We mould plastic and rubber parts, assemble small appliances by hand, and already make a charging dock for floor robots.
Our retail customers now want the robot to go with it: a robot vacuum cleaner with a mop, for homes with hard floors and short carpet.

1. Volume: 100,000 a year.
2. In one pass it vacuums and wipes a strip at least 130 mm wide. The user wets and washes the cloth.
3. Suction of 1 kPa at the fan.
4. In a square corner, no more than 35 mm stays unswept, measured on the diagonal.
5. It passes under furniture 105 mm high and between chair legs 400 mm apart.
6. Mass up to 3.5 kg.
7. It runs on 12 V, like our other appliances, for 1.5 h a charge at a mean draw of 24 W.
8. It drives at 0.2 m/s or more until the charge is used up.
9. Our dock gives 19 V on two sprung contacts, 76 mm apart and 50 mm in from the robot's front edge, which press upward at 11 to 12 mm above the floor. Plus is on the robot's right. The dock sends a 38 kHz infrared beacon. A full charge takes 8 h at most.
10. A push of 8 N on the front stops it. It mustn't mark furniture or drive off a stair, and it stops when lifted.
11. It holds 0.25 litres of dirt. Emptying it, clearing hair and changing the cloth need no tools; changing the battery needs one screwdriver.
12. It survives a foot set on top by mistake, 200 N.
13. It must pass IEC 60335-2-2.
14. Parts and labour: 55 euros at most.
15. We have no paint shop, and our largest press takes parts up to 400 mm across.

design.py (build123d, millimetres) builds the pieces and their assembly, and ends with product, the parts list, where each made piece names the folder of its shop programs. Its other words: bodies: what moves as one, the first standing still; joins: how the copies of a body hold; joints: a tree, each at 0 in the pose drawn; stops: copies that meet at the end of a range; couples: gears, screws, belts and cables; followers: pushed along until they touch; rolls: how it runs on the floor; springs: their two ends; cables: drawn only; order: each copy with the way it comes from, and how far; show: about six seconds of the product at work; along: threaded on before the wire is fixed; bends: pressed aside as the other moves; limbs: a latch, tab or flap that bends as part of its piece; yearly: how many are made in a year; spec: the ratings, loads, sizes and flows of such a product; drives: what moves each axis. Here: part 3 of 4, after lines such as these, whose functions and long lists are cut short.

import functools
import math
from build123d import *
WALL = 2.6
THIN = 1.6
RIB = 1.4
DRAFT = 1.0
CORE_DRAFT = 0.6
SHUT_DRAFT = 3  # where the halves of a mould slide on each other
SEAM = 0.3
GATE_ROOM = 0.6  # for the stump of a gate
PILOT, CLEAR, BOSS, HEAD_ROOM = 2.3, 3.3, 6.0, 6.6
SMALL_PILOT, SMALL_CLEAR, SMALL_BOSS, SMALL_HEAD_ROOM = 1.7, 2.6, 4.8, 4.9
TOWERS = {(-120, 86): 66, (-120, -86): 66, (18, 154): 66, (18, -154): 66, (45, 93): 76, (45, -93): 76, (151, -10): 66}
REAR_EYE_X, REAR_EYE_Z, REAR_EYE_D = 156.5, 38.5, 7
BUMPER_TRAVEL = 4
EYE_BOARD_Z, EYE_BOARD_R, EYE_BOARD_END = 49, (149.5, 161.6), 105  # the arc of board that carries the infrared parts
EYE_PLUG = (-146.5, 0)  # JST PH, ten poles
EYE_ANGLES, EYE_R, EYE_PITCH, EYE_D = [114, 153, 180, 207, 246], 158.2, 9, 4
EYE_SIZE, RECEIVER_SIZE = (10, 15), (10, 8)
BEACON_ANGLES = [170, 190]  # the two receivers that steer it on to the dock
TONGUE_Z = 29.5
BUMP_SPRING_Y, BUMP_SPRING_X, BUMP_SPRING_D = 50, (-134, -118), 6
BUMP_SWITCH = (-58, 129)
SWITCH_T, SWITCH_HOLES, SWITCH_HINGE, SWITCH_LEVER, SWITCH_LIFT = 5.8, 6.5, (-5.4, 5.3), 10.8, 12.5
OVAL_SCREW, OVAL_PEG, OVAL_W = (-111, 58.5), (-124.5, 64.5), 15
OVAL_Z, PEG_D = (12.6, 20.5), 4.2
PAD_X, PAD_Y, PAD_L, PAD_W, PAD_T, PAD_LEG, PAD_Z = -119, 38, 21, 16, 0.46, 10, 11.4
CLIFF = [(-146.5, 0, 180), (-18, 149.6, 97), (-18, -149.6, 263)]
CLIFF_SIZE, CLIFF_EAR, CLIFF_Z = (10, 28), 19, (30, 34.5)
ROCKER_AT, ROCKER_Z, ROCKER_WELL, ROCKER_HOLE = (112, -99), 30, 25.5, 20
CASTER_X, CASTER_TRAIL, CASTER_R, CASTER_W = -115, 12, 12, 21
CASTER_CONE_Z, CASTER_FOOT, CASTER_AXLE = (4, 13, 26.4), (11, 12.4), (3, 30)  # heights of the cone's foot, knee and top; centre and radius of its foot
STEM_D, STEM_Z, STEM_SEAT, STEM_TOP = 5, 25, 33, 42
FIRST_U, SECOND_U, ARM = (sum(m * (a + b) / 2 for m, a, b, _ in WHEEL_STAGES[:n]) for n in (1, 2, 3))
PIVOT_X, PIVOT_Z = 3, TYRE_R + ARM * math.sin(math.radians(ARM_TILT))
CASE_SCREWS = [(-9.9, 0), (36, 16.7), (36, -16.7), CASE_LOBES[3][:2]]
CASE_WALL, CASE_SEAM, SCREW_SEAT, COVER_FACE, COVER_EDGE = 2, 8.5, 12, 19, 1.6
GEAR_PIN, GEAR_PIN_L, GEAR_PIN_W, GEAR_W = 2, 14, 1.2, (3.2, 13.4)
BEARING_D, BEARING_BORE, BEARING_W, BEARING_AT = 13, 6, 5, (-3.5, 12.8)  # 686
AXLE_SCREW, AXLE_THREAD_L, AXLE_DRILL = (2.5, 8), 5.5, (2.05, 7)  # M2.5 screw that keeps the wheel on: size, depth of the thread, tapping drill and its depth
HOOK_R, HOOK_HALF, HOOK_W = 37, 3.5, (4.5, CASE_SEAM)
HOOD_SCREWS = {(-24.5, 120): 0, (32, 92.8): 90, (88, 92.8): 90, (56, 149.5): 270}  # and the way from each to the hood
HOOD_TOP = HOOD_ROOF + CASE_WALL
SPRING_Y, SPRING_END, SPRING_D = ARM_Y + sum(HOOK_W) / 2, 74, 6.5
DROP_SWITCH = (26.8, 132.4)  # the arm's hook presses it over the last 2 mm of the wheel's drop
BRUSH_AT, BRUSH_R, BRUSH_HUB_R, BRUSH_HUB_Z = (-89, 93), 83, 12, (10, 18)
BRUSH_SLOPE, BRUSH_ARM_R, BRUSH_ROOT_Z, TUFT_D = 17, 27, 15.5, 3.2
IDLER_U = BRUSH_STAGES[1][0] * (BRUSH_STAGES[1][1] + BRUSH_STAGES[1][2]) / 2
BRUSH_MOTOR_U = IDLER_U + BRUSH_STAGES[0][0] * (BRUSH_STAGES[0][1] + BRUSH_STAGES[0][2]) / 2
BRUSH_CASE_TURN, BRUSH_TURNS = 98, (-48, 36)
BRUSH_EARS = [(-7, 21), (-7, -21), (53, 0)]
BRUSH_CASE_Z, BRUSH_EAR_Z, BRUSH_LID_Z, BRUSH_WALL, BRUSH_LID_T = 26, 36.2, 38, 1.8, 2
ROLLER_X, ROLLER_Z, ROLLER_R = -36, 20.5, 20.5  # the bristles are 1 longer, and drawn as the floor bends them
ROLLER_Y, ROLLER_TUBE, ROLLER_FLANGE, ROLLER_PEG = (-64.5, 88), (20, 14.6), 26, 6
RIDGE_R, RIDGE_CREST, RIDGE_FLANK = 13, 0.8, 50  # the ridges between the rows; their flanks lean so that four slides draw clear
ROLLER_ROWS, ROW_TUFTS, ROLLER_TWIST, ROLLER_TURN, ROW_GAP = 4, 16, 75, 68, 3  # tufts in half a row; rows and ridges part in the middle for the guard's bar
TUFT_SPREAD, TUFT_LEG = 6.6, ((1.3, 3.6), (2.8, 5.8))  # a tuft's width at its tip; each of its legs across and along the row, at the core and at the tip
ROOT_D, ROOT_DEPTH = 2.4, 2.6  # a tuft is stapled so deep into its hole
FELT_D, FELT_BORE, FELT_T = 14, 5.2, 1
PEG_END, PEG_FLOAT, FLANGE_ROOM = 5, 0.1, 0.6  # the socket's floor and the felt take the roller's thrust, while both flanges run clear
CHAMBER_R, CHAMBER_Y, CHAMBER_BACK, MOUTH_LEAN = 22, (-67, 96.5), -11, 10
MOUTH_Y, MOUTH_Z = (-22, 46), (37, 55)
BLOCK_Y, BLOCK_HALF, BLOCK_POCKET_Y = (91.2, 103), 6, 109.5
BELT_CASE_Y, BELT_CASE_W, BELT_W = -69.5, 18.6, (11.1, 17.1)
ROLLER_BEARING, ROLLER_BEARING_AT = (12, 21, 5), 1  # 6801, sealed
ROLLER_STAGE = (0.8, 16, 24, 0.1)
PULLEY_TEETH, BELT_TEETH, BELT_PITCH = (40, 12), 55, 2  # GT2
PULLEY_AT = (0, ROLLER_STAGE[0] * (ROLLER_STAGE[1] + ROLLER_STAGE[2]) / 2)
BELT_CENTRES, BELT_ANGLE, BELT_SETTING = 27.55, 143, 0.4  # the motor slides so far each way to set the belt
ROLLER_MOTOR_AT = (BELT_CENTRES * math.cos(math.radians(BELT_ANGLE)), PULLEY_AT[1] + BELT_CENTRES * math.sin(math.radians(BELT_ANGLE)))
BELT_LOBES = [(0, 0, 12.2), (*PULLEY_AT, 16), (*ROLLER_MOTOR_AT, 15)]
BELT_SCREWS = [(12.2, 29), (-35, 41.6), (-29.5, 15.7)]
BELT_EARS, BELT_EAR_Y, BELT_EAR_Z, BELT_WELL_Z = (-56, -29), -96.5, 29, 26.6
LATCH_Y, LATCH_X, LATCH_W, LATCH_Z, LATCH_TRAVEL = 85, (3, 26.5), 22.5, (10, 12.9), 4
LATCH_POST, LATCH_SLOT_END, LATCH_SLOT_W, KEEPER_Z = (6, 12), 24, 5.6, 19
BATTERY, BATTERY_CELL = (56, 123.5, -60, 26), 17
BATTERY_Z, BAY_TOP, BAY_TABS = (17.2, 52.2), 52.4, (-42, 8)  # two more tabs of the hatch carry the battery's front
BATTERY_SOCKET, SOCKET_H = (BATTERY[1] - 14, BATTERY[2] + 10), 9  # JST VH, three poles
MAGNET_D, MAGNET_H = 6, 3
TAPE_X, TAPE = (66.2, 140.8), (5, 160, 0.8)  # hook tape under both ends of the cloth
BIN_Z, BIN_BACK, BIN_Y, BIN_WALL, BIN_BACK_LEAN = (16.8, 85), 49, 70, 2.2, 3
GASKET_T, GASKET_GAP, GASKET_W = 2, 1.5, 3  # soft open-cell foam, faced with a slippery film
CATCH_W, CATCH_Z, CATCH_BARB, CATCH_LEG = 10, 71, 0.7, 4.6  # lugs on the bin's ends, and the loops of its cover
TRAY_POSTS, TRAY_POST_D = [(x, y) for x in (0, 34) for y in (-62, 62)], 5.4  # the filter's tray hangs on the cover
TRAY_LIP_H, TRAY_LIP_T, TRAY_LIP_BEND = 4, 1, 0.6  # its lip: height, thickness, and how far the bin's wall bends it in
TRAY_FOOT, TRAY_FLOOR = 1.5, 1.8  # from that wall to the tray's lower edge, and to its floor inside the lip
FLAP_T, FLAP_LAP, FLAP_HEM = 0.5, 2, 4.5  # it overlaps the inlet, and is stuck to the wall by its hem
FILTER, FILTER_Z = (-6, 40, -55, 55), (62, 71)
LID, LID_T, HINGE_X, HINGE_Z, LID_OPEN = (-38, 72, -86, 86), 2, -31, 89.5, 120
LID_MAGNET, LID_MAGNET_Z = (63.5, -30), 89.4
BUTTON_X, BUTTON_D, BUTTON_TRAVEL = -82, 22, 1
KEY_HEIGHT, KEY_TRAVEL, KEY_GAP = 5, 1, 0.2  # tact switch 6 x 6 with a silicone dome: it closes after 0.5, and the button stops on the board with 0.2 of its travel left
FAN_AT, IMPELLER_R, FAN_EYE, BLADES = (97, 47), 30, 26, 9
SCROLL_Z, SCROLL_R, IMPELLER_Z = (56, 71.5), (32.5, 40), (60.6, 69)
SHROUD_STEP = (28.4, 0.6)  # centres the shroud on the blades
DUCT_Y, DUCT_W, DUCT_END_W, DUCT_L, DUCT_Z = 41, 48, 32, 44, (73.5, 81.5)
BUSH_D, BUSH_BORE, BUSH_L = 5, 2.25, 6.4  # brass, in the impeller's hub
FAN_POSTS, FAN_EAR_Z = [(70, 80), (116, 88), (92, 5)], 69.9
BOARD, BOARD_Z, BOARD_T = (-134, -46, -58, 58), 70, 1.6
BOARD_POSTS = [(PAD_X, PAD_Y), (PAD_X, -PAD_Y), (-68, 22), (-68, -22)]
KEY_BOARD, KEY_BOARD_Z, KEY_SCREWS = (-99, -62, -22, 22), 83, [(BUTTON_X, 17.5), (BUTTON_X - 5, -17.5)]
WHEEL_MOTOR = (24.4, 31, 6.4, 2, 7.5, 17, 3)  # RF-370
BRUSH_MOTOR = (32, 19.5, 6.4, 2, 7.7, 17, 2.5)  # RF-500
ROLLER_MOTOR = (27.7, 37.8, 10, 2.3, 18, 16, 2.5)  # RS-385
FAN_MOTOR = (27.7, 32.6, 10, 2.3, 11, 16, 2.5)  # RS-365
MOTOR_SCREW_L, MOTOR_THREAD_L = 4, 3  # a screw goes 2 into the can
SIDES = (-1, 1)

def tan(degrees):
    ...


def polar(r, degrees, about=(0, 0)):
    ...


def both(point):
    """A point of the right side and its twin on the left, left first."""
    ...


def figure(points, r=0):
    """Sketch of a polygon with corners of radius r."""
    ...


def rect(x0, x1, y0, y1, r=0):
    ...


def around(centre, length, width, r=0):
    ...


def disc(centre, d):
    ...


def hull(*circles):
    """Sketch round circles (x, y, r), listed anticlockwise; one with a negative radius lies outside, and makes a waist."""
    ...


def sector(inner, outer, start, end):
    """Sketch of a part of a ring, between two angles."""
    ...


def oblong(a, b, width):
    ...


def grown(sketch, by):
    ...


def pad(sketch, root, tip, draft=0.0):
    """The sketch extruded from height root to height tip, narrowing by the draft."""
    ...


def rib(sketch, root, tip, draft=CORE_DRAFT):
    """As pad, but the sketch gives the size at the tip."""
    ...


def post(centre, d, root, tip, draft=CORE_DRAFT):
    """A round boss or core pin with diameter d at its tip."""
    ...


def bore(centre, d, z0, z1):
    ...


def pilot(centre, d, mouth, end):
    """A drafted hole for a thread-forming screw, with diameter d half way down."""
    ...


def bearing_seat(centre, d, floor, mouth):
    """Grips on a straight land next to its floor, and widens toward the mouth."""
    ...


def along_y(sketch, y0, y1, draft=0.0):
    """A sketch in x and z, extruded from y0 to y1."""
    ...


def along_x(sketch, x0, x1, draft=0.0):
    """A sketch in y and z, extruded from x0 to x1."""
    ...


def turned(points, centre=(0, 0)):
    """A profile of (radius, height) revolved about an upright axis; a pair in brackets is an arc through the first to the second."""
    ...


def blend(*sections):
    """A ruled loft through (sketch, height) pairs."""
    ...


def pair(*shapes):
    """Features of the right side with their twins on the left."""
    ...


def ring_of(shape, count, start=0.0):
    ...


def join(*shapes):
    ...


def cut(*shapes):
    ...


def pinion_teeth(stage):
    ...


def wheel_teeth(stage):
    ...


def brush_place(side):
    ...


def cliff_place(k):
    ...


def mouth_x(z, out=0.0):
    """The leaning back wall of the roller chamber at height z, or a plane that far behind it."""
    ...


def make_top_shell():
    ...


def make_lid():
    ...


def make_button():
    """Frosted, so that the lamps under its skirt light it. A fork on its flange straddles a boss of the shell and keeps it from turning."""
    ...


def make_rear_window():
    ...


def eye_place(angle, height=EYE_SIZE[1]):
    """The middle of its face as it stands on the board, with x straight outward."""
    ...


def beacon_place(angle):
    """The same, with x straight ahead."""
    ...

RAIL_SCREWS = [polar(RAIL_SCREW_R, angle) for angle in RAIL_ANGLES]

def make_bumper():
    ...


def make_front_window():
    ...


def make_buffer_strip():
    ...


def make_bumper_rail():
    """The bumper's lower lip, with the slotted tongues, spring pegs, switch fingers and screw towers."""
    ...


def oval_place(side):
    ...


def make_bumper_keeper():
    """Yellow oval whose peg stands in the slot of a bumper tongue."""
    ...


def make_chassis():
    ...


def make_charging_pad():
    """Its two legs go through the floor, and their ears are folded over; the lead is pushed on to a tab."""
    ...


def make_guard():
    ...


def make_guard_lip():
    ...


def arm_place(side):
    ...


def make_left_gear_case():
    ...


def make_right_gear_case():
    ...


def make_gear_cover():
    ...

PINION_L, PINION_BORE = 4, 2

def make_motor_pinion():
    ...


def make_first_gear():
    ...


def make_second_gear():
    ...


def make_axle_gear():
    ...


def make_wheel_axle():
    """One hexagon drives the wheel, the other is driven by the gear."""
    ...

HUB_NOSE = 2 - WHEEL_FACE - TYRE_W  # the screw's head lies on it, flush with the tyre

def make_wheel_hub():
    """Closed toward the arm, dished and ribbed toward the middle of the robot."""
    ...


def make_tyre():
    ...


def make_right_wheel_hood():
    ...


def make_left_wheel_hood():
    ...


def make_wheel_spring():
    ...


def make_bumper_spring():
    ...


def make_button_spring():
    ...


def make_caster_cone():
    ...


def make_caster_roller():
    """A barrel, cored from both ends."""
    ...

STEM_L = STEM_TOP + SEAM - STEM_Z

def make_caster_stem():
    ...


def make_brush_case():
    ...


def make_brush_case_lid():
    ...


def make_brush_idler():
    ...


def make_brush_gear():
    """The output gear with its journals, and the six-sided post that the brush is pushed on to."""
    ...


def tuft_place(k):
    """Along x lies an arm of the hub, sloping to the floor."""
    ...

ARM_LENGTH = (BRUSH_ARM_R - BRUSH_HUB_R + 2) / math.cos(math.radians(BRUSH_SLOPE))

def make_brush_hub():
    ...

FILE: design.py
def make_tuft():
    """A bundle of nylon filaments as it lies on the floor, drawn as a few strands."""
    level = tuft_place(0).inverse()
    mouth = tuft_place(0) * Pos(ARM_LENGTH + 1, 0, 0)
    with BuildPart() as tuft:
        join(along_x(disc((0, 0), TUFT_D), 3, ARM_LENGTH + 2))
        for y, z, fan, lift in ((-1.1, 0, -8, 0), (-0.55, -0.95, -3.5, 0), (0.55, -0.95, 1.8, 0), (1.1, 0, 8, 0), (0.55, 0.95, 4.8, 1.5), (-0.55, 0.95, -5.8, 1.5), (0, 0, -0.8, 1.1)):
            start = (mouth * Pos(0, y * 0.9, z * 0.9)).position
            end = Vector(BRUSH_R - abs(fan) / 3, fan, 0.6 + lift)
            path = Edge.make_three_point_arc(start, (start + end) / 2 - Vector(0, 0, 1.7), end)
            join(level * Solid.sweep(Face(Wire.make_circle(0.46, Plane(start, z_dir=path % 0))), path))
    return tuft.part


# ---------------------------------------------------------------- roller and its drive
# These pieces have the roller's axis along z, which points to the left, and z = 0 on the belt case's inner face.

ROLLER_PLACE = Pos(ROLLER_X, BELT_CASE_Y, ROLLER_Z) * Rot(90, 0, 0)
TUBE_Z = (BELT_CASE_Y - ROLLER_Y[1], BELT_CASE_Y - ROLLER_Y[0])
ROLLER_GEAR_W = (6.3, 9.8)
ROLLER_PIN_TIP = BELT_CASE_Y - 82.6
TUBE_MIDDLE, RIDGE_L = sum(TUBE_Z) / 2, (TUBE_Z[1] - TUBE_Z[0]) / 2 - ROW_GAP


def helix_place(side, part):
    """That part of the way along a ridge, from the middle of the roller to its left (1) or right (-1) end; x runs outward."""
    return Pos(0, 0, TUBE_MIDDLE + side * (ROW_GAP + part * RIDGE_L)) * Rot(0, 0, ROLLER_TWIST * (part - 0.5))


def tuft_places(side):
    """The tufts of one half of the roller, in rows midway between the ridges."""
    return [Rot(0, 0, 360 * (row + 0.5) / ROLLER_ROWS) * helix_place(side, (k + 0.6) / (ROW_TUFTS + 0.5)) for row in range(ROLLER_ROWS) for k in range(ROW_TUFTS)]


ROOTS = [place for side in SIDES for place in tuft_places(side)]


def roller_bore(end):
    """Half of the hollow, which narrows to the middle."""
    return post((0, 0), ROLLER_TUBE[1] - 2 * abs(end - TUBE_MIDDLE) * tan(0.5), end, TUBE_MIDDLE, 0.5)


def roller_moulding():
    """The hollow core with its ridges, which run in a V."""
    foot = ROLLER_TUBE[0] / 2 - 1.6
    half = RIDGE_CREST / 2 + (RIDGE_R - foot) / tan(RIDGE_FLANK)
    section = figure([(foot, -half), (RIDGE_R, -RIDGE_CREST / 2), (RIDGE_R, RIDGE_CREST / 2), (foot, half)]).outer_wire()
    with BuildPart() as core:
        join(bore((0, 0), ROLLER_TUBE[0], *TUBE_Z))
        for side in SIDES:
            join(*ring_of(Solid.make_loft([helix_place(side, k / 6) * section for k in range(7)]), ROLLER_ROWS))
        cut(*map(roller_bore, TUBE_Z))
    return core.part


def make_roller_core():
    with BuildPart() as core:
        add(roller_moulding())
        cut(*(place * along_x(disc((0, 0), ROOT_D), 2, RIDGE_R) for place in ROOTS))
    return core.part


def make_bristles(side=1):
    """Each tuft is a folded bundle of nylon filaments, stapled into its own hole. Its two legs spread into a dense row; the tufts of one half of the roller are drawn as one piece"""
    r, ((thin, short), (thick, long)) = ROLLER_TUBE[0] / 2, TUFT_LEG
    root = along_x(around((0, 0), ROOT_D / math.sqrt(2) + 0.03, ROOT_D / math.sqrt(2) + 0.03), r - ROOT_DEPTH, r)  # the staple's corners bite into the hole
    splay = TUFT_SPREAD / 2 - 0.1
    leg = Pos(r, -0.1, -short / 2) * Rot(0, 0, -90) * Solid.make_wedge(thin, ROLLER_R - 0.3 - r, short, splay - thick, (short - long) / 2, splay, (short + long) / 2)
    tuft = root.fuse(*pair(leg))
    with BuildPart() as bristles:
        join(*(place * tuft for place in tuft_places(side)))
    return bristles.part


def roller_cap(end, way):
    """The flange that keeps hair from the bearing, on a spigot that is glued into the core."""
    r = ROLLER_TUBE[1] / 2 - 0.03
    return turned([(0, end + way * 2), (ROLLER_FLANGE / 2, end + way * 2), (ROLLER_FLANGE / 2, end), (r, end), (r - 0.06, end - way * 6.5), (r - 0.5, end - way * 7), (0, end - way * 7)])


def make_drive_cap():
    end = TUBE_Z[1]
    with BuildPart() as cap:
        join(roller_cap(end, 1), pad(around((0, 0), ROLLER_PEG + 0.1, ROLLER_PEG + 0.1, 0.6), end + 2, PEG_END, CORE_DRAFT))
        cut(post((0, 0), ROLLER_TUBE[1] - 3.8, end - 7, end), post((0, 0), 2.8, end, 3.6))
        cut(bore((0, 0), ROLLER_FLANGE + 1, end, end + GATE_ROOM) - bore((0, 0), ROLLER_TUBE[1] + 0.4, end, end + GATE_ROOM))  # room for the stump of the core's gate
    return cap.part


def make_idle_cap():
    end = TUBE_Z[0]
    with BuildPart() as cap:
        join(roller_cap(end, -1))
        cut(bore((0, 0), STEM_D - 0.06, end, ROLLER_PIN_TIP), post((0, 0), STEM_D - 0.06, end - 2, end + 1, 2), post((0, 0), STEM_D, end - 2, end - 1.6, 45))
        cut(post((0, 0), ROLLER_TUBE[1] - 3.4, end + 7, end, DRAFT) - post((0, 0), STEM_D + 3, end, end + 7, DRAFT))
        cut(bore((0, 0), ROLLER_FLANGE + 1, end - 2, end - 2 + FLANGE_ROOM) - bore((0, 0), FELT_D, end - 2, end))  # leaves a seat for the felt
    return cap.part

def make_felt_washer():
    with BuildPart() as washer:
        with BuildSketch():
            Circle(FELT_D / 2)
            Circle(FELT_BORE / 2, mode=Mode.SUBTRACT)
        extrude(amount=FELT_T)
    return washer.part


def make_bearing_block():
    """Runs on the roller's steel pin, whose head keeps it on."""
    face, back = (BELT_CASE_Y - y for y in BLOCK_Y)
    with BuildPart() as block:
        join(pad(around((0, 0), 2 * BLOCK_HALF, 2 * BLOCK_HALF, 1.5), face, back, CORE_DRAFT))
        cut(post((0, 0), STEM_D + 0.15, face, ROLLER_PIN_TIP - STEM_L), post((0, 0), 8.6, back, ROLLER_PIN_TIP - STEM_L + SEAM))
    return block.part


def belt_outline(grow=0.0):
    return hull(*((x, y, r + grow) for x, y, r in BELT_LOBES))


def motor_screws(motor):
    return [(0, k * motor[5] / 2) for k in SIDES]


ROLLER_MOTOR_SCREWS = [(ROLLER_MOTOR_AT[0] + y, ROLLER_MOTOR_AT[1]) for _, y in motor_screws(ROLLER_MOTOR)]


def setting_slot(at, width):
    return pad(oblong(polar(-BELT_SETTING, BELT_ANGLE, at), polar(BELT_SETTING, BELT_ANGLE, at), width), 0, CASE_WALL)


def make_belt_case():
    with BuildPart() as case:
        join(pad(belt_outline(), BELT_CASE_W, 0, CORE_DRAFT))
        chamfer(case.faces().sort_by(Axis.Z)[0].edges(), 0.8)
        join(*(post(at, SMALL_BOSS, BELT_CASE_W, 2) for at in BELT_SCREWS))
        cut(pad(belt_outline(-RIB), BELT_CASE_W, CASE_WALL, CORE_DRAFT))
        journal, outer, width = ROLLER_BEARING
        mouth = ROLLER_BEARING_AT + width - 0.2
        join(post(PULLEY_AT, 7, 1, ROLLER_GEAR_W[0] - 0.3, 0), post((0, 0), outer + 2.4, CASE_WALL - 0.1, mouth))
        cut(bore((0, 0), journal + 0.8, 0, 1), bore((0, 0), outer - 2.4, ROLLER_BEARING_AT - 0.2, mouth), *bearing_seat((0, 0), outer - 0.04, ROLLER_BEARING_AT, mouth), post((0, 0), outer, mouth, mouth - 0.4, 30))
        cut(bore(PULLEY_AT, 3.96, 0, ROLLER_GEAR_W[0]), setting_slot(ROLLER_MOTOR_AT, ROLLER_MOTOR[2] + 0.1),
            *(setting_slot(at, 2.7) for at in ROLLER_MOTOR_SCREWS), *(pilot(at, SMALL_PILOT, BELT_CASE_W, BELT_CASE_W - 9) for at in BELT_SCREWS))
    return case.part


def make_belt_cover():
    top, ear, reach = BELT_CASE_W + 1.8, BELT_EAR_Z - ROLLER_Z, BELT_CASE_Y - BELT_EAR_Y
    with BuildPart() as cover:
        join(pad(belt_outline(), BELT_CASE_W, top), *(bore(at, SMALL_BOSS + 0.4, BELT_CASE_W, top) for at in BELT_SCREWS))
        join(post(PULLEY_AT, 7, top + 1, BELT_W[1] + 0.6, 0), post((0, 0), 6.6, top - 1, BELT_W[1] + 0.4, 0))
        join(*(pad(rect(x - ROLLER_X - 4.4, x - ROLLER_X + 4.4, ear, ear + 2.4), BELT_CASE_W, reach + 3.5, CORE_DRAFT) for x in BELT_EARS))
        cut(*(along_y(oblong((x - ROLLER_X, reach), (x - ROLLER_X, reach + 8), CLEAR), ear - 1, ear + 4) for x in BELT_EARS))
        cut(bore(PULLEY_AT, 4.05, BELT_W[1], top - 0.2), bore((0, 0), 3.85, BELT_W[1], top), *(bore(at, SMALL_CLEAR - 0.2, BELT_CASE_W, top) for at in BELT_SCREWS))
    return cover.part


def make_roller_gear():
    """The output gear with the square socket for the roller; its journal is pressed into the ball bearing."""
    (low, high), (journal, _, width) = ROLLER_GEAR_W, ROLLER_BEARING
    r, shoulder = journal / 2 + 0.015, ROLLER_BEARING_AT + width
    with BuildPart() as gear:
        join(pad(Rot(0, 0, 90) * wheel_teeth(ROLLER_STAGE), low, high), post((0, 0), 4.2, high, BELT_W[1] + 0.2), bore((0, 0), 3.6, high, BELT_CASE_W + 1.6),
             turned([(0, 0.1), (r - 0.4, 0.1), (r, 0.7), (r, shoulder), (r + 1, shoulder), (r + 1, low), (0, low)]))
        cut(pad(around((0, 0), ROLLER_PEG + SEAM, ROLLER_PEG + SEAM, 0.5), 0, PEG_END + PEG_FLOAT), post((0, 0), ROLLER_PEG - 0.6, PEG_END, 7), post((0, 0), ROLLER_PEG + 1.4, 0.1, 0.6, 45))
    return gear.part


BELT_TOOTH = [(0.216, 0.706), (0.481, 0.471), (0.68, 0)]  # GT2: along the belt from the tooth's middle, depth under the land
BELT_LAND, BELT_BACK = 0.254, 0.376
PULLEY_R = [n * BELT_PITCH / (2 * math.pi) for n in PULLEY_TEETH]
BELT_LEAN = math.asin((PULLEY_R[0] - PULLEY_R[1]) / BELT_CENTRES)
BELT_RUN = BELT_CENTRES * math.cos(BELT_LEAN)
BELT_WRAP = [PULLEY_R[0] * (math.pi + 2 * BELT_LEAN), PULLEY_R[1] * (math.pi - 2 * BELT_LEAN)]


def pulley_teeth(k):
    """Sketch of the large (0) or small (1) pulley, with its grooves where the belt's teeth lie."""
    count, r = PULLEY_TEETH[k], PULLEY_R[k] - BELT_LAND - 0.02
    first = math.degrees(math.pi / 2 - BELT_LEAN + (BELT_PITCH / 2 if k == 0 else BELT_RUN - BELT_PITCH / 2) / PULLEY_R[k])
    wide, edges = math.degrees(0.74 / PULLEY_R[k]), []
    for n in range(count):
        at = first + 360 * n / count
        edges += [Edge.make_three_point_arc(polar(r, at - wide), polar(r - 0.76, at), polar(r, at + wide)), Edge.make_line(polar(r, at + wide), polar(r, at + 360 / count - wide))]
    return Rot(0, 0, BELT_ANGLE) * Face(Wire(edges))


def make_pulley_gear():
    low, high = ROLLER_GEAR_W[0] - 0.1, BELT_W[1] + 0.3
    with BuildPart() as gear:
        join(pad(Rot(0, 0, 90) * pinion_teeth(ROLLER_STAGE), low, BELT_W[0] - 1), bore((0, 0), 2 * PULLEY_R[0] + 1.2, BELT_W[0] - 1, BELT_W[0] - 0.1), pad(pulley_teeth(0), BELT_W[0] - 0.1, high))
        cut(turned([(3.8, high), (10, high), (9.9, BELT_W[0] + 1), (3.9, BELT_W[0] + 1)]), bore((0, 0), 4.2, low, high))
    return gear.part


def make_motor_pulley():
    with BuildPart() as pulley:
        join(pad(pulley_teeth(1), BELT_W[0] - 0.5, BELT_W[1] + 0.1), bore((0, 0), 2 * PULLEY_R[1] + 2, BELT_W[1] + 0.1, BELT_W[1] + 1))
        cut(bore((0, 0), ROLLER_MOTOR[3] - 0.03, 0, BELT_CASE_W))
    return pulley.part


def belt_point(s, h):
    """The point s along the loop from the top of the large pulley, and h outside the pitch line."""
    (r1, r2), a = PULLEY_R, BELT_LEAN
    if s < BELT_RUN:
        return (r1 + h) * math.sin(a) + s * math.cos(a), (r1 + h) * math.cos(a) - s * math.sin(a)
    s -= BELT_RUN
    if s < BELT_WRAP[1]:
        return polar(r2 + h, math.degrees(math.pi / 2 - a - s / r2), (BELT_CENTRES, 0))
    s -= BELT_WRAP[1]
    if s < BELT_RUN:
        return BELT_CENTRES + (r2 + h) * math.sin(a) - s * math.cos(a), -(r2 + h) * math.cos(a) - s * math.sin(a)
    return polar(r1 + h, math.degrees(a - math.pi / 2 - (s - BELT_RUN) / r1))


def make_belt():
    half = [(u, -BELT_LAND - depth) for u, depth in BELT_TOOTH]
    inside = [belt_point((k + 0.5) * BELT_PITCH + u, h) for k in range(BELT_TEETH) for u, h in [(-u, h) for u, h in half[::-1]] + half]
    with BuildPart() as belt:
        join(pad(hull((0, 0, PULLEY_R[0] + BELT_BACK), (BELT_CENTRES, 0, PULLEY_R[1] + BELT_BACK)), *BELT_W))
        cut(pad(figure(inside), *BELT_W))
    return belt.part


# ---------------------------------------------------------------- bin and fan

def bin_back(z):
    return BIN_BACK + (z - BIN_Z[0]) * tan(BIN_BACK_LEAN)


def bin_half(z):
    return BIN_Y + (z - BIN_Z[0]) * tan(DRAFT)


def bin_section(z, inset=0.0):
    """The bin is a wedge, so that it closes on both gaskets as it is lowered."""
    half = bin_half(z) - inset
    return rect(mouth_x(z, WALL + GASKET_GAP + inset), bin_back(z) - inset, -half, half, max(3.6 - inset, 0.5)), z


def bin_windows():
    """The inlet behind the roller, and the outlet to the fan."""
    return [along_x(rect(*MOUTH_Y, MOUTH_Z[0] + 0.5, MOUTH_Z[1], 2), -6, -40, -DRAFT),
            along_x(around((DUCT_Y, sum(DUCT_Z) / 2), DUCT_W, DUCT_Z[1] - DUCT_Z[0], 2), BIN_BACK, 75, -DRAFT)]


BIN_MIDDLE = (FILTER[0] + FILTER[1]) / 2
LOOP_Y = bin_half(BIN_Z[1]) + 0.25  # inner face of the cover's loops, where they hook under the lugs
LOOP_KNEE, LOOP_END = CATCH_Z - 3, CATCH_Z - 6
LOOP_FACE = [*((LOOP_Y + (CATCH_Z - z) * tan(CORE_DRAFT), z) for z in (BIN_Z[1], LOOP_KNEE)), (LOOP_Y + 1.1, LOOP_END)]
FLAP_W, FLAP_H = MOUTH_Y[1] - MOUTH_Y[0] + 2 * FLAP_LAP, (MOUTH_Z[1] - MOUTH_Z[0] + FLAP_LAP) / math.cos(math.radians(MOUTH_LEAN))
FLAP_PLACE = Pos(mouth_x(MOUTH_Z[1], WALL + GASKET_GAP + BIN_WALL), sum(MOUTH_Y) / 2, MOUTH_Z[1]) * Rot(0, 90 - MOUTH_LEAN, 0)


def make_bin():
    low, high = BIN_Z
    with BuildPart() as tub:
        join(blend(bin_section(low), bin_section(high)))
        join(*pair(rib(rect(BIN_MIDDLE - CATCH_W / 2, BIN_MIDDLE + CATCH_W / 2, BIN_Y, LOOP_Y + CATCH_BARB), high, CATCH_Z)))  # lugs with a square underside
        cut(blend(bin_section(low + BIN_WALL, BIN_WALL), bin_section(high, BIN_WALL)), *bin_windows())
    return tub.part


def make_inlet_flap():
    """Thin rubber that lies on the inside of the leaning wall: the air bends it open, and it falls shut when the fan stops. x runs down from the inlet's top edge."""
    with BuildPart() as flap:
        join(pad(rect(-FLAP_HEM, FLAP_H, -FLAP_W / 2, FLAP_W / 2, 1), 0, FLAP_T))
    return flap.part


def make_filter_tray():
    """A rubber frame: its lip seals on the bin's wall and its collar round the filter, so that no air passes the filter by. Four sockets grip the cover's posts."""
    low, edge, top = FILTER_Z[0] - 2, FILTER_Z[0] + TRAY_LIP_H, FILTER_Z[1] - 1
    with BuildPart() as tray:
        join(blend(bin_section(low, BIN_WALL + TRAY_FOOT), bin_section(edge, BIN_WALL - TRAY_LIP_BEND)))
        cut(blend(bin_section(FILTER_Z[0], BIN_WALL + TRAY_FLOOR), bin_section(edge, BIN_WALL - TRAY_LIP_BEND + TRAY_LIP_T)))
        join(pad(grown(rect(*FILTER), 0.2 + RIB), FILTER_Z[0], FILTER_Z[1] - 2, CORE_DRAFT), *(post(at, TRAY_POST_D + 3, FILTER_Z[0], top) for at in TRAY_POSTS))
        cut(rib(grown(rect(*FILTER), -0.3), FILTER_Z[1], FILTER_Z[0]), pad(grown(rect(*FILTER), -2), low, FILTER_Z[0]),
            *(hole for at in TRAY_POSTS for hole in (post(at, TRAY_POST_D - 0.3, top, FILTER_Z[0]), post(at, TRAY_POST_D - 0.3, top, top - 0.8, 35))))
    return tray.part


def make_filter():
    """The mesh on its dirty side is left out"""
    x0, x1, y0, y1 = FILTER
    with BuildPart() as cartridge:
        join(pad(rect(*FILTER), *FILTER_Z))
        cut(*(pad(rect(x0 + 2.5, x1 - 2.5, y, y + 2), *FILTER_Z) for y in range(y0 + 4, y1 - 4, 4)))  # between the pleats
    return cartridge.part


def loop_window():
    """Open to the top, between the legs of a loop."""
    return pad(rect(BIN_MIDDLE - CATCH_W / 2 - 0.4, BIN_MIDDLE + CATCH_W / 2 + 0.4, LOOP_Y - 0.25, LOOP_Y + 5), CATCH_Z - 0.1, BIN_Z[1] + BIN_WALL, -SHUT_DRAFT)


def loop_width():
    """A loop narrows toward its end."""
    half, high = CATCH_W / 2 + CATCH_LEG, BIN_Z[1]
    side = [(half - (high - LOOP_END) * tan(SHUT_DRAFT), LOOP_END), (half, high), (half, high + BIN_WALL)]
    return along_y(figure([(BIN_MIDDLE + k * x, z) for k in SIDES for x, z in side[::k]]), BIN_Y - 5, BIN_Y + 15)


def make_bin_cover():
    """It carries the filter, so that the bin is wide open when it is off. A loop at each end hooks squarely under a lug of the bin: a pull on the grip can't free it, a finger under its flared end does."""
    high, top, lip = BIN_Z[1], BIN_Z[1] + BIN_WALL, BIN_WALL + 0.1
    loop = figure([(LOOP_Y - 1, high), *LOOP_FACE, (LOOP_Y + 2.25, LOOP_END), (LOOP_Y + 1.3, LOOP_KNEE), (LOOP_Y + 1.08, top), (LOOP_Y - 1, top)])
    with BuildPart() as cover:
        join(pad(bin_section(high)[0], high, top), blend(bin_section(high, lip), bin_section(high - 3, lip)), *pair(along_x(loop, *FILTER[:2]) & loop_width()))
        cut(pad(rect(mouth_x(high - 3, WALL + GASKET_GAP + lip + 1.2), bin_back(high - 3) - lip - 1.2, lip + 1.2 - bin_half(high - 3), bin_half(high - 3) - lip - 1.2, 0.6), high - 3.1, high, DRAFT), *pair(loop_window()))
        grips = [around((BIN_MIDDLE + k * 10, -15), 15, 44, 5) for k in SIDES]
        join(*(pad(grown(grip, THIN), high + 1, high - 10.6, 2) for grip in grips), *(post(at, TRAY_POST_D, high + 1, FILTER_Z[0]) for at in TRAY_POSTS),
             *pair(*(rib(around((x, FILTER[3] - 2), 8, 1.2), high + 1, FILTER_Z[1] + 0.1) for x in (FILTER[0] + 5, FILTER[1] - 5))))  # hold the filter down
        cut(*(pad(grip, top, high - 9, 2) for grip in grips), *(post(at, TRAY_POST_D - 2.8, FILTER_Z[0], high) for at in TRAY_POSTS))
    return cover.part


def gasket(width, height):
    with BuildPart() as foam:
        with BuildSketch():
            RectangleRounded(height + 2 * GASKET_W, width + 2 * GASKET_W, 2)
            RectangleRounded(height, width, 1, mode=Mode.SUBTRACT)
        extrude(amount=GASKET_T)
    return foam.part


def make_inlet_gasket():
    return gasket(MOUTH_Y[1] - MOUTH_Y[0], MOUTH_Z[1] - MOUTH_Z[0])


def make_outlet_gasket():
    return gasket(DUCT_W, DUCT_Z[1] - DUCT_Z[0])


FAN_PLACE = Pos(*FAN_AT)
FAN_EARS = [(x - FAN_AT[0], y - FAN_AT[1]) for x, y in FAN_POSTS]
SPOUT = 36  # from the fan's axis to the end of its outlet


def volute(grow, longer=0.0):
    """Three and a half quarters of a spiral, and the outlet that runs on from it."""
    tongue, (small, large) = -45, SCROLL_R
    points = [polar(small + (large - small) * k / 8 + grow, tongue - (360 + tongue) * k / 8) for k in range(9)]
    end = -SPOUT - longer
    outlet = [points[-1], (points[-1][0], end), (points[0][0] - 2.2 * grow, end), (points[0][0] - 2.2 * grow, points[0][1] - 2 * grow)]
    if grow:
        points[0] = outlet[-1]
    return Face(Wire([*(Edge.make_three_point_arc(*points[k:k + 3]) for k in range(0, 8, 2)), *(Edge.make_line(a, b) for a, b in zip(outlet, outlet[1:]))]))


def fan_ears(z0, z1):
    return [pad(oblong(at, (0.78 * at[0], 0.78 * at[1]), 7.6), z0, z1) for at in FAN_EARS]


def make_scroll():
    low, high = SCROLL_Z
    with BuildPart() as scroll:
        join(pad(volute(1.8), high, low, DRAFT), *fan_ears(FAN_EAR_Z, high))
        cut(pad(volute(0, 3), high, low + 2, DRAFT), bore((0, 0), FAN_MOTOR[2] + 0.1, low, high), *(bore(at, 2.8, low, high) for at in motor_screws(FAN_MOTOR)), *(bore(at, CLEAR, low, high) for at in FAN_EARS))
    return scroll.part


def duct_mouth(z, out=0.0):
    return bin_back(z) + GASKET_GAP + out - FAN_AT[0]


def duct_way():
    middle, height = sum(DUCT_Z) / 2, DUCT_Z[1] - DUCT_Z[0]
    return Plane.YZ * blend((around((DUCT_Y - FAN_AT[1], middle), DUCT_W, height), -DUCT_L), (around((0, middle), DUCT_END_W, height - 1), 2))


def make_fan_duct():
    """The scroll's lid, with the duct from the bin to the impeller's eye."""
    low, (floor, roof) = SCROLL_Z[1], DUCT_Z
    z0, z1 = floor - GASKET_W - 0.5, roof + GASKET_W + 0.5
    y, mouth, end = DUCT_Y - FAN_AT[1], DUCT_W / 2 + 2.2, DUCT_END_W / 2 + 2.2
    outside = [(-DUCT_L - 4, y - mouth - 1.2), (4, -end + 0.6), (4, end), (-DUCT_L - 4, y + mouth + 0.2)]
    ahead = along_y(figure([(duct_mouth(60), 60), (duct_mouth(95), 95), (-90, 95), (-90, 60)]), -60, 60)
    with BuildPart() as duct:
        join(pad(volute(1.8), low, floor), *fan_ears(low, floor), pad(figure(outside, 1.5), low, roof + 2, DRAFT), post((0, 0), FAN_EYE + 4, low, roof + 2, DRAFT),
             along_y(figure([(duct_mouth(z0), z0), (duct_mouth(z0) + 2.7, z0), (duct_mouth(z0) + 2.8, low), (duct_mouth(z1) + 1.6, z1), (duct_mouth(z1), z1)]), -60, 60) & pad(around((-40, y), 30, DUCT_W + 2 * GASKET_W + 1), z0 - 1, z1 + 1, CORE_DRAFT))
        cut(ahead, duct_way(), post((0, 0), FAN_EYE, low, roof - 0.6), *(bore(at, CLEAR, low, floor) for at in FAN_EARS))
    return duct.part


def make_impeller():
    low, high = IMPELLER_Z
    blade = Face(Edge.make_three_point_arc(polar(FAN_EYE / 2, 0), polar(21.5, 30), polar(IMPELLER_R - 0.7, 50)).offset_2d(0.5))
    with BuildPart() as impeller:
        join(bore((0, 0), 2 * IMPELLER_R, low, low + RIB), post((0, 0), BUSH_D + 2.6, low + 1, low + BUSH_L, 4), *ring_of(rib(blade, low + 1, high, 2), BLADES))
        r, step = SHROUD_STEP
        cut(bore((0, 0), BUSH_D, low, high), turned([(r, high - step), (IMPELLER_R + 1, high - step), (IMPELLER_R + 1, high + 1), (r, high + 1)]))
    return impeller.part


def make_impeller_bush():
    """Knurled, and moulded into the impeller: it keeps its grip on the hot shaft."""
    with BuildPart() as bush:
        join(bore((0, 0), BUSH_D, 0, BUSH_L))
        cut(bore((0, 0), BUSH_BORE, 0, BUSH_L), post((0, 0), BUSH_BORE - 0.05, BUSH_L, BUSH_L - 0.3, 45))
    return bush.part


def make_impeller_shroud():
    high, eye, r, low = IMPELLER_Z[1], FAN_EYE / 2, SHROUD_STEP[0] + 0.04, IMPELLER_Z[1] - SHROUD_STEP[1] + 0.1
    with BuildPart() as shroud:
        join(turned([(eye, high), (r, high), (r, low), (IMPELLER_R, low), (IMPELLER_R, high + 1.2), (eye + 1.6, high + 1.2), (eye + 1.2, high + 1.9), (eye, high + 1.9)]))
    return shroud.part


# ---------------------------------------------------------------- boards

BOARD_HOLE, KEY_HOLE = 3.2, 2.4


def make_main_board():
    with BuildPart() as board:
        join(pad(rect(*BOARD, 3), 0, BOARD_T))
        cut(*(bore(at, BOARD_HOLE, 0, BOARD_T) for at in BOARD_POSTS))
    return board.part


def eye_board_outline():
    """An arc with a tab for the socket, and two bays that clear the chassis' towers as the bumper moves."""
    x, y = next(iter(TOWERS))
    with BuildSketch() as outline:
        add([sector(*EYE_BOARD_R, EYE_BOARD_END, 360 - EYE_BOARD_END), rect(-EYE_R, EYE_PLUG[0] + 4, -14.5, 14.5)])
        add([oblong((x - BUMPER_TRAVEL, side * y), (0, side * y), HEAD_ROOM + 4) for side in SIDES], mode=Mode.SUBTRACT)
        fillet([corner for corner in outline.vertices() if math.hypot(corner.X, corner.Y) < EYE_BOARD_R[0] + 0.1 or corner.X > -50], 1.5)
    return outline.face()


def make_eye_board():
    with BuildPart() as board:
        join(pad(eye_board_outline(), 0, BOARD_T))
        cut(*(bore(at, BOARD_HOLE, 0, BOARD_T) for at in RAIL_SCREWS))
    return board.part


def make_button_board():
    with BuildPart() as board:
        join(pad(rect(*KEY_BOARD, 3), 0, BOARD_T))
        cut(*(bore(at, KEY_HOLE, 0, BOARD_T) for at in KEY_SCREWS))
    return board.part


# ---------------------------------------------------------------- bought parts

def screw(d, length, head, height, point):
    """Pan-head screw with a cross recess."""
    with BuildPart() as body:
        join(turned([(0, -length), (d / 2 - point[0], -length), (d / 2, point[1] - length), (d / 2, 0), (head / 2, 0), (head / 2, 0.55 * height), (0.33 * head, height), (0, height)]))
        cut(pad(around((0, 0), 0.5 * head, 0.12 * head), height, 0.4 * height), pad(around((0, 0), 0.12 * head, 0.5 * head), height, 0.4 * height))
    return body.part


def make_tapping_screw(d=2.9, length=9.5):
    return screw(d, length, 1.9 * d, 0.83 * d, (0.4 * d, 0.8 * d))


def make_machine_screw(d=2.0, length=4):
    return screw(d, length, 2 * d, 0.82 * d, (0.12 * d, 0.12 * d))


def make_dowel(d=2, length=14):
    with BuildPart() as pin:
        Cylinder(d / 2, length, align=(Align.CENTER, Align.CENTER, Align.MIN))
        chamfer(pin.edges().filter_by(GeomType.CIRCLE), d / 10)
    return pin.part


def make_knurled_pin(d=2, length=12, knurl=(1, 6)):
    """The knurl's crests cut 0.1 deep into the plastic; they are drawn as a plain band"""
    with BuildPart() as pin:
        join(make_dowel(d, length), bore((0, 0), d + 0.05, *knurl))
    return pin.part


def make_hook_tape():
    with BuildPart() as tape:
        join(pad(around((0, 0), *TAPE[:2]), 0, TAPE[2]))
    return tape.part


def make_bearing_ring(outer=True):
    with BuildPart() as ring:
        with BuildSketch():
            Circle(BEARING_D / 2 if outer else 4.1)
            Circle(4.15 if outer else BEARING_BORE / 2, mode=Mode.SUBTRACT)
        extrude(amount=BEARING_W)
        if outer:
            cut(bore((0, 0), 10.8, 0, 0.3), bore((0, 0), 10.8, BEARING_W - 0.3, BEARING_W))
    return ring.part


def make_roller_bearing_ring(outer=True):
    journal, d, width = ROLLER_BEARING
    with BuildPart() as ring:
        with BuildSketch():
            Circle(d / 2 if outer else 7.45)
            Circle(7.5 if outer else journal / 2, mode=Mode.SUBTRACT)
        extrude(amount=width)
        if outer:
            cut(bore((0, 0), d - 3, 0, 0.3), bore((0, 0), d - 3, width - 0.3, width))
    return ring.part


def make_magnet():
    with BuildPart() as magnet:
        Cylinder(MAGNET_D / 2, MAGNET_H, align=(Align.CENTER, Align.CENTER, Align.MIN))
    return magnet.part


ENCODER_L = 7
KNURL = 0.012  # by which the knurled end of a shaft is thicker


def make_motor_can(motor=FAN_MOTOR, encoder=False):
    """Its face lies on z = 0, and the shaft points along z."""
    d, length, boss, shaft, _, _, thread = motor
    with BuildPart() as can:
        join(bore((0, 0), d, -length + 3, 0))
        fillet(can.faces().sort_by(Axis.Z)[-1].edges(), 0.8)
        join(bore((0, 0), d - 1, -length, -length + 3), bore((0, 0), boss, 0, 1.6))
        if encoder:
            join(bore((0, 0), d - 1.4, -length - 2, -length), bore((0, 0), 12, -length - ENCODER_L, -length - 2), pad(around((0, 8.6), 11, 4), -length - ENCODER_L, -length - 2))  # Hall board, magnet cap, socket
        else:
            join(bore((0, 0), 0.8 * boss, -length - 1.5, -length), *(pad(around((k * d / 3, 0), 0.5, 2.4), -length - 3.5, -length) for k in SIDES))  # rear bearing, terminals
        cut(bore((0, 0), shaft + 0.06, -length + 4, 2), *(bore(at, thread, -MOTOR_THREAD_L, 0) for at in motor_screws(motor)))
    return can.part


def make_motor_shaft(motor=FAN_MOTOR):
    with BuildPart() as shaft:
        join(bore((0, 0), motor[3], -motor[1] + 4.1, motor[4]))
        join(bore((0, 0), motor[3] + KNURL, 2.2, motor[4]))
        chamfer(shaft.faces().sort_by(Axis.Z)[-1].edges(), 0.2)
    return shaft.part


def make_switch_case():
    """Subminiature microswitch 13 x 6: it lies on z = 0, with the lever toward y."""
    with BuildPart() as case:
        join(pad(rect(-6.4, 6.4, -1.5, 5), 0, SWITCH_T), *(pad(rect(x - 0.25, x + 0.25, -5, -1.5), 2.3, 3.5) for x in (-5.08, 0, 5.08)))
        cut(*(bore((k * SWITCH_HOLES / 2, 0), 2, 0, SWITCH_T) for k in SIDES), pad(rect(-2.75, -0.25, 2.2, 5), 2.05, 3.75), bore(SWITCH_HINGE, 1.3, 1.2, 4.6))
    return case.part


def make_switch_lever():
    """Drawn about its hinge, along x."""
    with BuildPart() as lever:
        join(bore((0, 0), 1.2, 1.3, 4.5), pad(rect(0, SWITCH_LEVER, -0.15, 0.15), 1.3, 4.5), along_y(disc((3.9, SWITCH_T / 2), 1.6), -1.9, 0))
    return lever.part


KEY_CASE = 3.6


def make_key_case():
    with BuildPart() as case:
        join(pad(around((0, 0), 6, 6), 0, KEY_CASE), *pair(pad(around((0, 2.25), 9, 0.7), 0, 0.3)))
        cut(bore((0, 0), 4.6, 0.6, KEY_CASE - 0.4), bore((0, 0), 3.6, 0.6, KEY_CASE))
    return case.part


def make_key_plunger():
    with BuildPart() as plunger:
        join(bore((0, 0), 4.5, 0.6 + KEY_TRAVEL, KEY_CASE - 0.4), bore((0, 0), 3.5, 0.6 + KEY_TRAVEL, KEY_HEIGHT))
    return plunger.part


def make_rocker_body():
    r = ROCKER_HOLE / 2 - 0.15
    with BuildPart() as body:
        join(turned([(0, 2), (10.5, 2), (11.5, 1), (11.5, 0), (r, 0), (r, -14), (0, -14)]), *(pad(around((0, 3.5 * k), 4.8, 0.8), -22, -14) for k in SIDES))
        join(*(along_y(figure([(k * (r - 1), -0.8), (k * (r + 0.15), -0.8), (k * (r + 0.15), -2), (k * (r + 0.75), -2.9), (k * (r - 0.2), -13), (k * (r - 1), -13)]), -2.5, 2.5) for k in SIDES))  # sprung wings
        Sphere(8.5, mode=Mode.SUBTRACT)
    return body.part


def make_rocker():
    with BuildPart() as rocker:
        Sphere(8.3)
        cut(Rot(10, 0, 0) * pad(around((0, 0), 20, 20), -12, -4), Rot(10, 0, 0) * along_x(figure([(-12, 3.9), (0, 1.8), (12, 3.9), (12, 12), (-12, 12)]), -12, 12))
    return rocker.part


def make_cliff_sensor():
    """Infrared emitter and receiver behind a plain dark window, in a housing with a screw ear."""
    low, high = CLIFF_Z
    with BuildPart() as sensor:
        join(pad(around((0, 0), *CLIFF_SIZE, 1.8), low, high + THIN), pad(rect(-3.5, 3.5, -CLIFF_EAR - 3, -CLIFF_SIZE[1] / 2 + 1, 1), high, high + THIN))
        cut(bore((0, -CLIFF_EAR), SMALL_CLEAR, high, high + THIN), pad(grown(around((0, 0), *CLIFF_SIZE, 1.8), -0.8), low, low + 0.4))
    return sensor.part


def make_obstacle_sensor():
    """Infrared pair; its two lenses point along x."""
    with BuildPart() as sensor:
        join(along_x(around((0, 0), *EYE_SIZE, 1), -5.5, 0), *(along_x(disc((0, k * EYE_PITCH / 2), EYE_D - 0.4), 0, 1) for k in SIDES))
    return sensor.part


def make_dock_receiver():
    with BuildPart() as receiver:
        join(along_x(around((0, 0), *RECEIVER_SIZE, 1), -5, 0), along_x(disc((0, 0), EYE_D - 0.1), 0, 1.4))
    return receiver.part


def make_battery():
    """Ten cells of size 4/3 A in two layers, in shrink sleeve, with a keyed socket on top."""
    x0, x1, y0, y1 = BATTERY
    with BuildPart() as pack:
        join(along_x(rect(y0, y1, *BATTERY_Z, BATTERY_CELL / 2), x0, x1))
        cut(*(along_x(disc((y0 + k * (y1 - y0) / 5, z), 5), x0, x1) for k in range(1, 5) for z in (BATTERY_Z[0] - 1.7, BATTERY_Z[1] + 1.7)))
        join(pad(around(BATTERY_SOCKET, 12, 8.5), BATTERY_Z[1] - 1, BATTERY_Z[1] + SOCKET_H))
    return pack.part


# ---------------------------------------------------------------- places

DOWN = Rot(180, 0, 0)
ARMS = [arm_place(side) for side in SIDES]
AXLES = [arm * Pos(ARM, 0) for arm in ARMS]
WHEEL_MOTORS = [arm * Rot(0, 0, 90 + 90 * side) for arm, side in zip(ARMS, SIDES)]
BRUSHES = [brush_place(side) for side in SIDES]
BRUSH_HUBS = [brush * Rot(0, 0, turn) for brush, turn in zip(BRUSHES, BRUSH_TURNS)]
BRUSH_MOTORS = [brush * Pos(BRUSH_MOTOR_U, 0, BRUSH_LID_Z + BRUSH_LID_T) * DOWN for brush in BRUSHES]
BRISTLE_PLACE = ROLLER_PLACE * Rot(0, 0, ROLLER_TURN)
ROLLER_MOTOR_PLACE = ROLLER_PLACE * Pos(*ROLLER_MOTOR_AT) * Rot(0, 0, 90)
BUSH_PLACE = Pos(0, 0, IMPELLER_Z[0] + BUSH_L) * DOWN
FAN_MOTOR_PLACE = FAN_PLACE * Pos(0, 0, SCROLL_Z[0])
ROCKER_PLACE = Pos(*ROCKER_AT, ROCKER_Z) * DOWN * Rot(0, 0, 90)
RECEIVERS = [Pos(REAR_EYE_X, 0, REAR_EYE_Z), *map(beacon_place, BEACON_ANGLES)]
KEY_PLACE = Pos(BUTTON_X, 0, KEY_BOARD_Z + BOARD_T)
LATCH_SCREWS = both((sum(LATCH_POST) / 2, LATCH_Y))


def switch_place(at, z, side, facing):
    """A microswitch with its middle at height z and its lever facing along x (1) or against it (-1), mirrored from side to side."""
    return Pos(at[0], side * at[1], z) * Rot(90 + 90 * side, 0, 0) * Rot(0, 0, -90 * facing) * Pos(0, 0, -SWITCH_T / 2)


DROP_SWITCHES = [switch_place(DROP_SWITCH, HOOD_TOP + SWITCH_T / 2, side, -1) for side in SIDES]
BUMP_SWITCHES = [switch_place(BUMP_SWITCH, TONGUE_Z + WALL / 2, side, -1) for side in SIDES]

if __name__ == "__main__":
    screw_29, screw_22, screw_22_long = make_tapping_screw(), make_tapping_screw(2.2, 6.5), make_tapping_screw(2.2, 9.5)
    screw_m3, screw_m25 = screw(3, MOTOR_SCREW_L, 5.6, 2.4, (0.36, 0.36)), make_machine_screw(2.5, MOTOR_SCREW_L)
    pinion, tuft, pin_12, pin_14 = make_motor_pinion(), make_tuft(), make_dowel(2, 12), make_dowel(GEAR_PIN, GEAR_PIN_L)
    outer_ring, inner_ring, magnet = make_bearing_ring(), make_bearing_ring(False), make_magnet()
    switch_case, switch_lever = make_switch_case(), make_switch_lever()

    def copies(piece, places):
        return [place * piece for place in places]

    assembly = Compound(children=[
        make_chassis(),  # Chassis-1

        make_top_shell(),  # Top shell-1
        make_rear_window(),  # Rear window-1
        *copies(make_dock_receiver(), RECEIVERS),  # Dock receiver
        *copies(screw_29, [Pos(*at, seam - 2.2) * DOWN for at, seam in TOWERS.items()]),  # Shell screw
        make_lid(),  # Lid-1
        *copies(make_knurled_pin(), [Pos(HINGE_X, side * (LID[3] - 6), HINGE_Z) * Rot(-90 * side, 0, 0) for side in SIDES]),  # Hinge pin
        *copies(magnet, [Pos(*LID_MAGNET, z) for z in (LID_MAGNET_Z, LID_MAGNET_Z - SEAM - MAGNET_H)]),  # Lid magnet
        Pos(BUTTON_X, 0) * make_button(),  # Button-1
        KEY_PLACE * make_button_spring(),  # Button spring-1
        Pos(0, 0, KEY_BOARD_Z) * make_button_board(),  # Button board-1
        KEY_PLACE * make_key_case(),  # Start key-1
        KEY_PLACE * make_key_plunger(),  # Start key plunger-1
        *copies(screw_22, [Pos(*at, KEY_BOARD_Z) * DOWN for at in KEY_SCREWS]),  # Button board screw
        Pos(0, 0, BOARD_Z) * make_main_board(),  # Main board-1
        *copies(screw_29, [Pos(*at, BOARD_Z + BOARD_T) for at in BOARD_POSTS]),  # Board screw

        make_bumper(),  # Bumper-1
        make_bumper_rail(),  # Bumper rail-1
        make_front_window(),  # Front window-1
        make_buffer_strip(),  # Buffer strip-1
        *copies(make_obstacle_sensor(), [eye_place(angle) for angle in EYE_ANGLES]),  # Obstacle sensor
        Pos(0, 0, EYE_BOARD_Z) * make_eye_board(),  # Eye board-1
        *copies(screw_29, [Pos(*at, EYE_BOARD_Z - 2) * DOWN for at in RAIL_SCREWS]),  # Bumper screw
        *copies(make_bumper_spring(), [Pos(BUMP_SPRING_X[0], side * BUMP_SPRING_Y, TONGUE_Z + WALL / 2) * Rot(0, 90, 0) for side in SIDES]),  # Bumper spring
        *copies(make_bumper_keeper(), [oval_place(side) for side in SIDES]),  # Bumper keeper
        *copies(screw_29, [Pos(*at, OVAL_Z[1] - 2) * DOWN for at in both(OVAL_SCREW)]),  # Keeper screw
        *copies(switch_case, BUMP_SWITCHES),  # Bump switch
        *copies(switch_lever, [place * Pos(*SWITCH_HINGE) * Rot(0, 0, SWITCH_LIFT) for place in BUMP_SWITCHES]),  # Bump switch lever

        *copies(make_charging_pad(), [Pos(*at, PAD_Z) for at in both((PAD_X, PAD_Y))]),  # Charging pad
        *copies(make_cliff_sensor(), [cliff_place(k) for k in range(len(CLIFF))]),  # Cliff sensor
        *copies(screw_22, [cliff_place(k) * Pos(0, -CLIFF_EAR, CLIFF_Z[1] + THIN) for k in range(len(CLIFF))]),  # Cliff sensor screw
        ROCKER_PLACE * make_rocker_body(),  # Main switch-1
        ROCKER_PLACE * make_rocker(),  # Main switch rocker-1
        Pos(CASTER_X, 0) * make_caster_cone(),  # Caster cone-1
        Pos(CASTER_X, 0, STEM_Z) * make_caster_stem(),  # Caster stem-1
        Pos(CASTER_X + CASTER_TRAIL, 0, CASTER_R) * Rot(90, 0, 0) * make_caster_roller(),  # Caster roller-1
        Pos(CASTER_X + CASTER_TRAIL, CASTER_AXLE[1] / 2, CASTER_R) * Rot(90, 0, 0) * make_knurled_pin(*CASTER_AXLE, (0.4, 3.8)),  # Caster axle-1

        ARMS[0] * make_left_gear_case(),  # Left gear case-1
        ARMS[1] * make_right_gear_case(),  # Right gear case-1
        *copies(make_gear_cover(), ARMS),  # Gear cover
        *copies(screw_22_long, [arm * Pos(*at, SCREW_SEAT) for arm in ARMS for at in CASE_SCREWS]),  # Gear cover screw
        *copies(make_motor_can(WHEEL_MOTOR, True), WHEEL_MOTORS),  # Wheel motor
        *copies(make_motor_shaft(WHEEL_MOTOR), WHEEL_MOTORS),  # Wheel motor shaft
        *copies(screw_m3, [arm * Pos(*at, CASE_WALL) for arm in ARMS for at in motor_screws(WHEEL_MOTOR)]),  # Wheel motor screw
        *copies(pinion, [arm * Pos(0, 0, GEAR_W[0] - 0.3 + PINION_L) * DOWN for arm in ARMS]),  # Motor pinion
        *copies(pin_14, [arm * Pos(u, 0, GEAR_PIN_W) for arm in ARMS for u in (FIRST_U, SECOND_U)]),  # Gear pin
        *copies(make_first_gear(), [arm * Pos(FIRST_U, 0) for arm in ARMS]),  # First gear
        *copies(make_second_gear(), [arm * Pos(SECOND_U, 0) for arm in ARMS]),  # Second gear
        *copies(make_axle_gear(), AXLES),  # Axle gear
        *copies(make_wheel_axle(), AXLES),  # Wheel axle
        *copies(outer_ring, [axle * Pos(0, 0, w) for axle in AXLES for w in BEARING_AT]),  # Bearing outer ring
        *copies(inner_ring, [axle * Pos(0, 0, w) for axle in AXLES for w in BEARING_AT]),  # Bearing inner ring
        *copies(make_wheel_hub(), AXLES),  # Wheel hub
        *copies(make_tyre(), AXLES),  # Tyre
        *copies(make_machine_screw(*AXLE_SCREW), [axle * Pos(0, 0, HUB_NOSE) * DOWN for axle in AXLES]),  # Wheel screw
        make_left_wheel_hood(),  # Left wheel hood-1
        make_right_wheel_hood(),  # Right wheel hood-1
        *copies(screw_29, [Pos(x, side * y, PIVOT_Z + WALL) for side in SIDES for x, y in HOOD_SCREWS]),  # Hood screw
        *copies(make_wheel_spring(), [Pos(PIVOT_X + HOOK_HALF, side * SPRING_Y, PIVOT_Z + HOOK_R) * Rot(0, 90, 0) for side in SIDES]),  # Wheel spring
        *copies(switch_case, DROP_SWITCHES),  # Drop switch
        *copies(switch_lever, [place * Pos(*SWITCH_HINGE) * Rot(0, 0, SWITCH_LIFT) for place in DROP_SWITCHES]),  # Drop switch lever

        *copies(make_brush_case(), BRUSHES),  # Brush case
        *copies(make_brush_case_lid(), BRUSHES),  # Brush case lid
        *copies(screw_29, [brush * Pos(*at, BRUSH_LID_Z + BRUSH_LID_T) for brush in BRUSHES for at in BRUSH_EARS]),  # Brush case screw
        *copies(make_motor_can(BRUSH_MOTOR), BRUSH_MOTORS),  # Brush motor
        *copies(make_motor_shaft(BRUSH_MOTOR), BRUSH_MOTORS),  # Brush motor shaft
        *copies(screw_m25, [motor * Pos(*at, BRUSH_LID_T) for motor in BRUSH_MOTORS for at in motor_screws(BRUSH_MOTOR)]),  # Brush motor screw
        *copies(pinion, [motor * Pos(0, 0, BRUSH_MOTOR[4]) * DOWN for motor in BRUSH_MOTORS]),  # Motor pinion
        *copies(pin_12, [brush * Pos(IDLER_U, 0, BRUSH_CASE_Z + 0.4) for brush in BRUSHES]),  # Idler pin
        *copies(make_brush_idler(), [brush * Pos(IDLER_U, 0) for brush in BRUSHES]),  # Brush idler
        *copies(make_brush_gear(), BRUSH_HUBS),  # Brush gear
        *copies(make_brush_hub(), BRUSH_HUBS),  # Brush hub
        *copies(tuft, [hub * tuft_place(k) for hub in BRUSH_HUBS for k in range(3)]),  # Tuft

        ROLLER_PLACE * make_belt_case(),  # Belt case-1
        ROLLER_PLACE * make_belt_cover(),  # Belt cover-1
        *copies(screw_22, [ROLLER_PLACE * Pos(*at, BELT_CASE_W + 1.8) for at in BELT_SCREWS]),  # Belt cover screw
        *copies(screw_29, [Pos(x, BELT_EAR_Y, BELT_EAR_Z + 2.4) for x in BELT_EARS]),  # Roller drive screw
        ROLLER_MOTOR_PLACE * make_motor_can(ROLLER_MOTOR),  # Roller motor-1
        ROLLER_MOTOR_PLACE * make_motor_shaft(ROLLER_MOTOR),  # Roller motor shaft-1
        *copies(screw_m25, [ROLLER_PLACE * Pos(*at, CASE_WALL) for at in ROLLER_MOTOR_SCREWS]),  # Roller motor screw
        ROLLER_PLACE * Pos(*ROLLER_MOTOR_AT) * make_motor_pulley(),  # Motor pulley-1
        ROLLER_PLACE * Pos(*PULLEY_AT) * Rot(0, 0, BELT_ANGLE) * make_belt(),  # Belt-1
        ROLLER_PLACE * Pos(*PULLEY_AT) * make_dowel(4, 20),  # Pulley pin-1
        ROLLER_PLACE * Pos(*PULLEY_AT) * make_pulley_gear(),  # Pulley gear-1
        ROLLER_PLACE * Pos(0, 0, ROLLER_BEARING_AT) * make_roller_bearing_ring(),  # Roller bearing outer ring-1
        ROLLER_PLACE * Pos(0, 0, ROLLER_BEARING_AT) * make_roller_bearing_ring(False),  # Roller bearing inner ring-1
        ROLLER_PLACE * make_roller_gear(),  # Roller gear-1
        BRISTLE_PLACE * make_roller_core(),  # Roller core-1
        ROLLER_PLACE * make_drive_cap(),  # Drive cap-1
        ROLLER_PLACE * make_idle_cap(),  # Idle cap-1
        ROLLER_PLACE * Pos(0, 0, TUBE_Z[0] - 3) * make_felt_washer(),  # Felt washer-1
        ROLLER_PLACE * make_bearing_block(),  # Bearing block-1
        ROLLER_PLACE * Pos(0, 0, ROLLER_PIN_TIP) * DOWN * make_caster_stem(),  # Roller pin-1
        BRISTLE_PLACE * make_bristles(1),  # Left bristles-1
        BRISTLE_PLACE * make_bristles(-1),  # Right bristles-1
        make_guard(),  # Guard-1
        make_guard_lip(),  # Guard lip-1
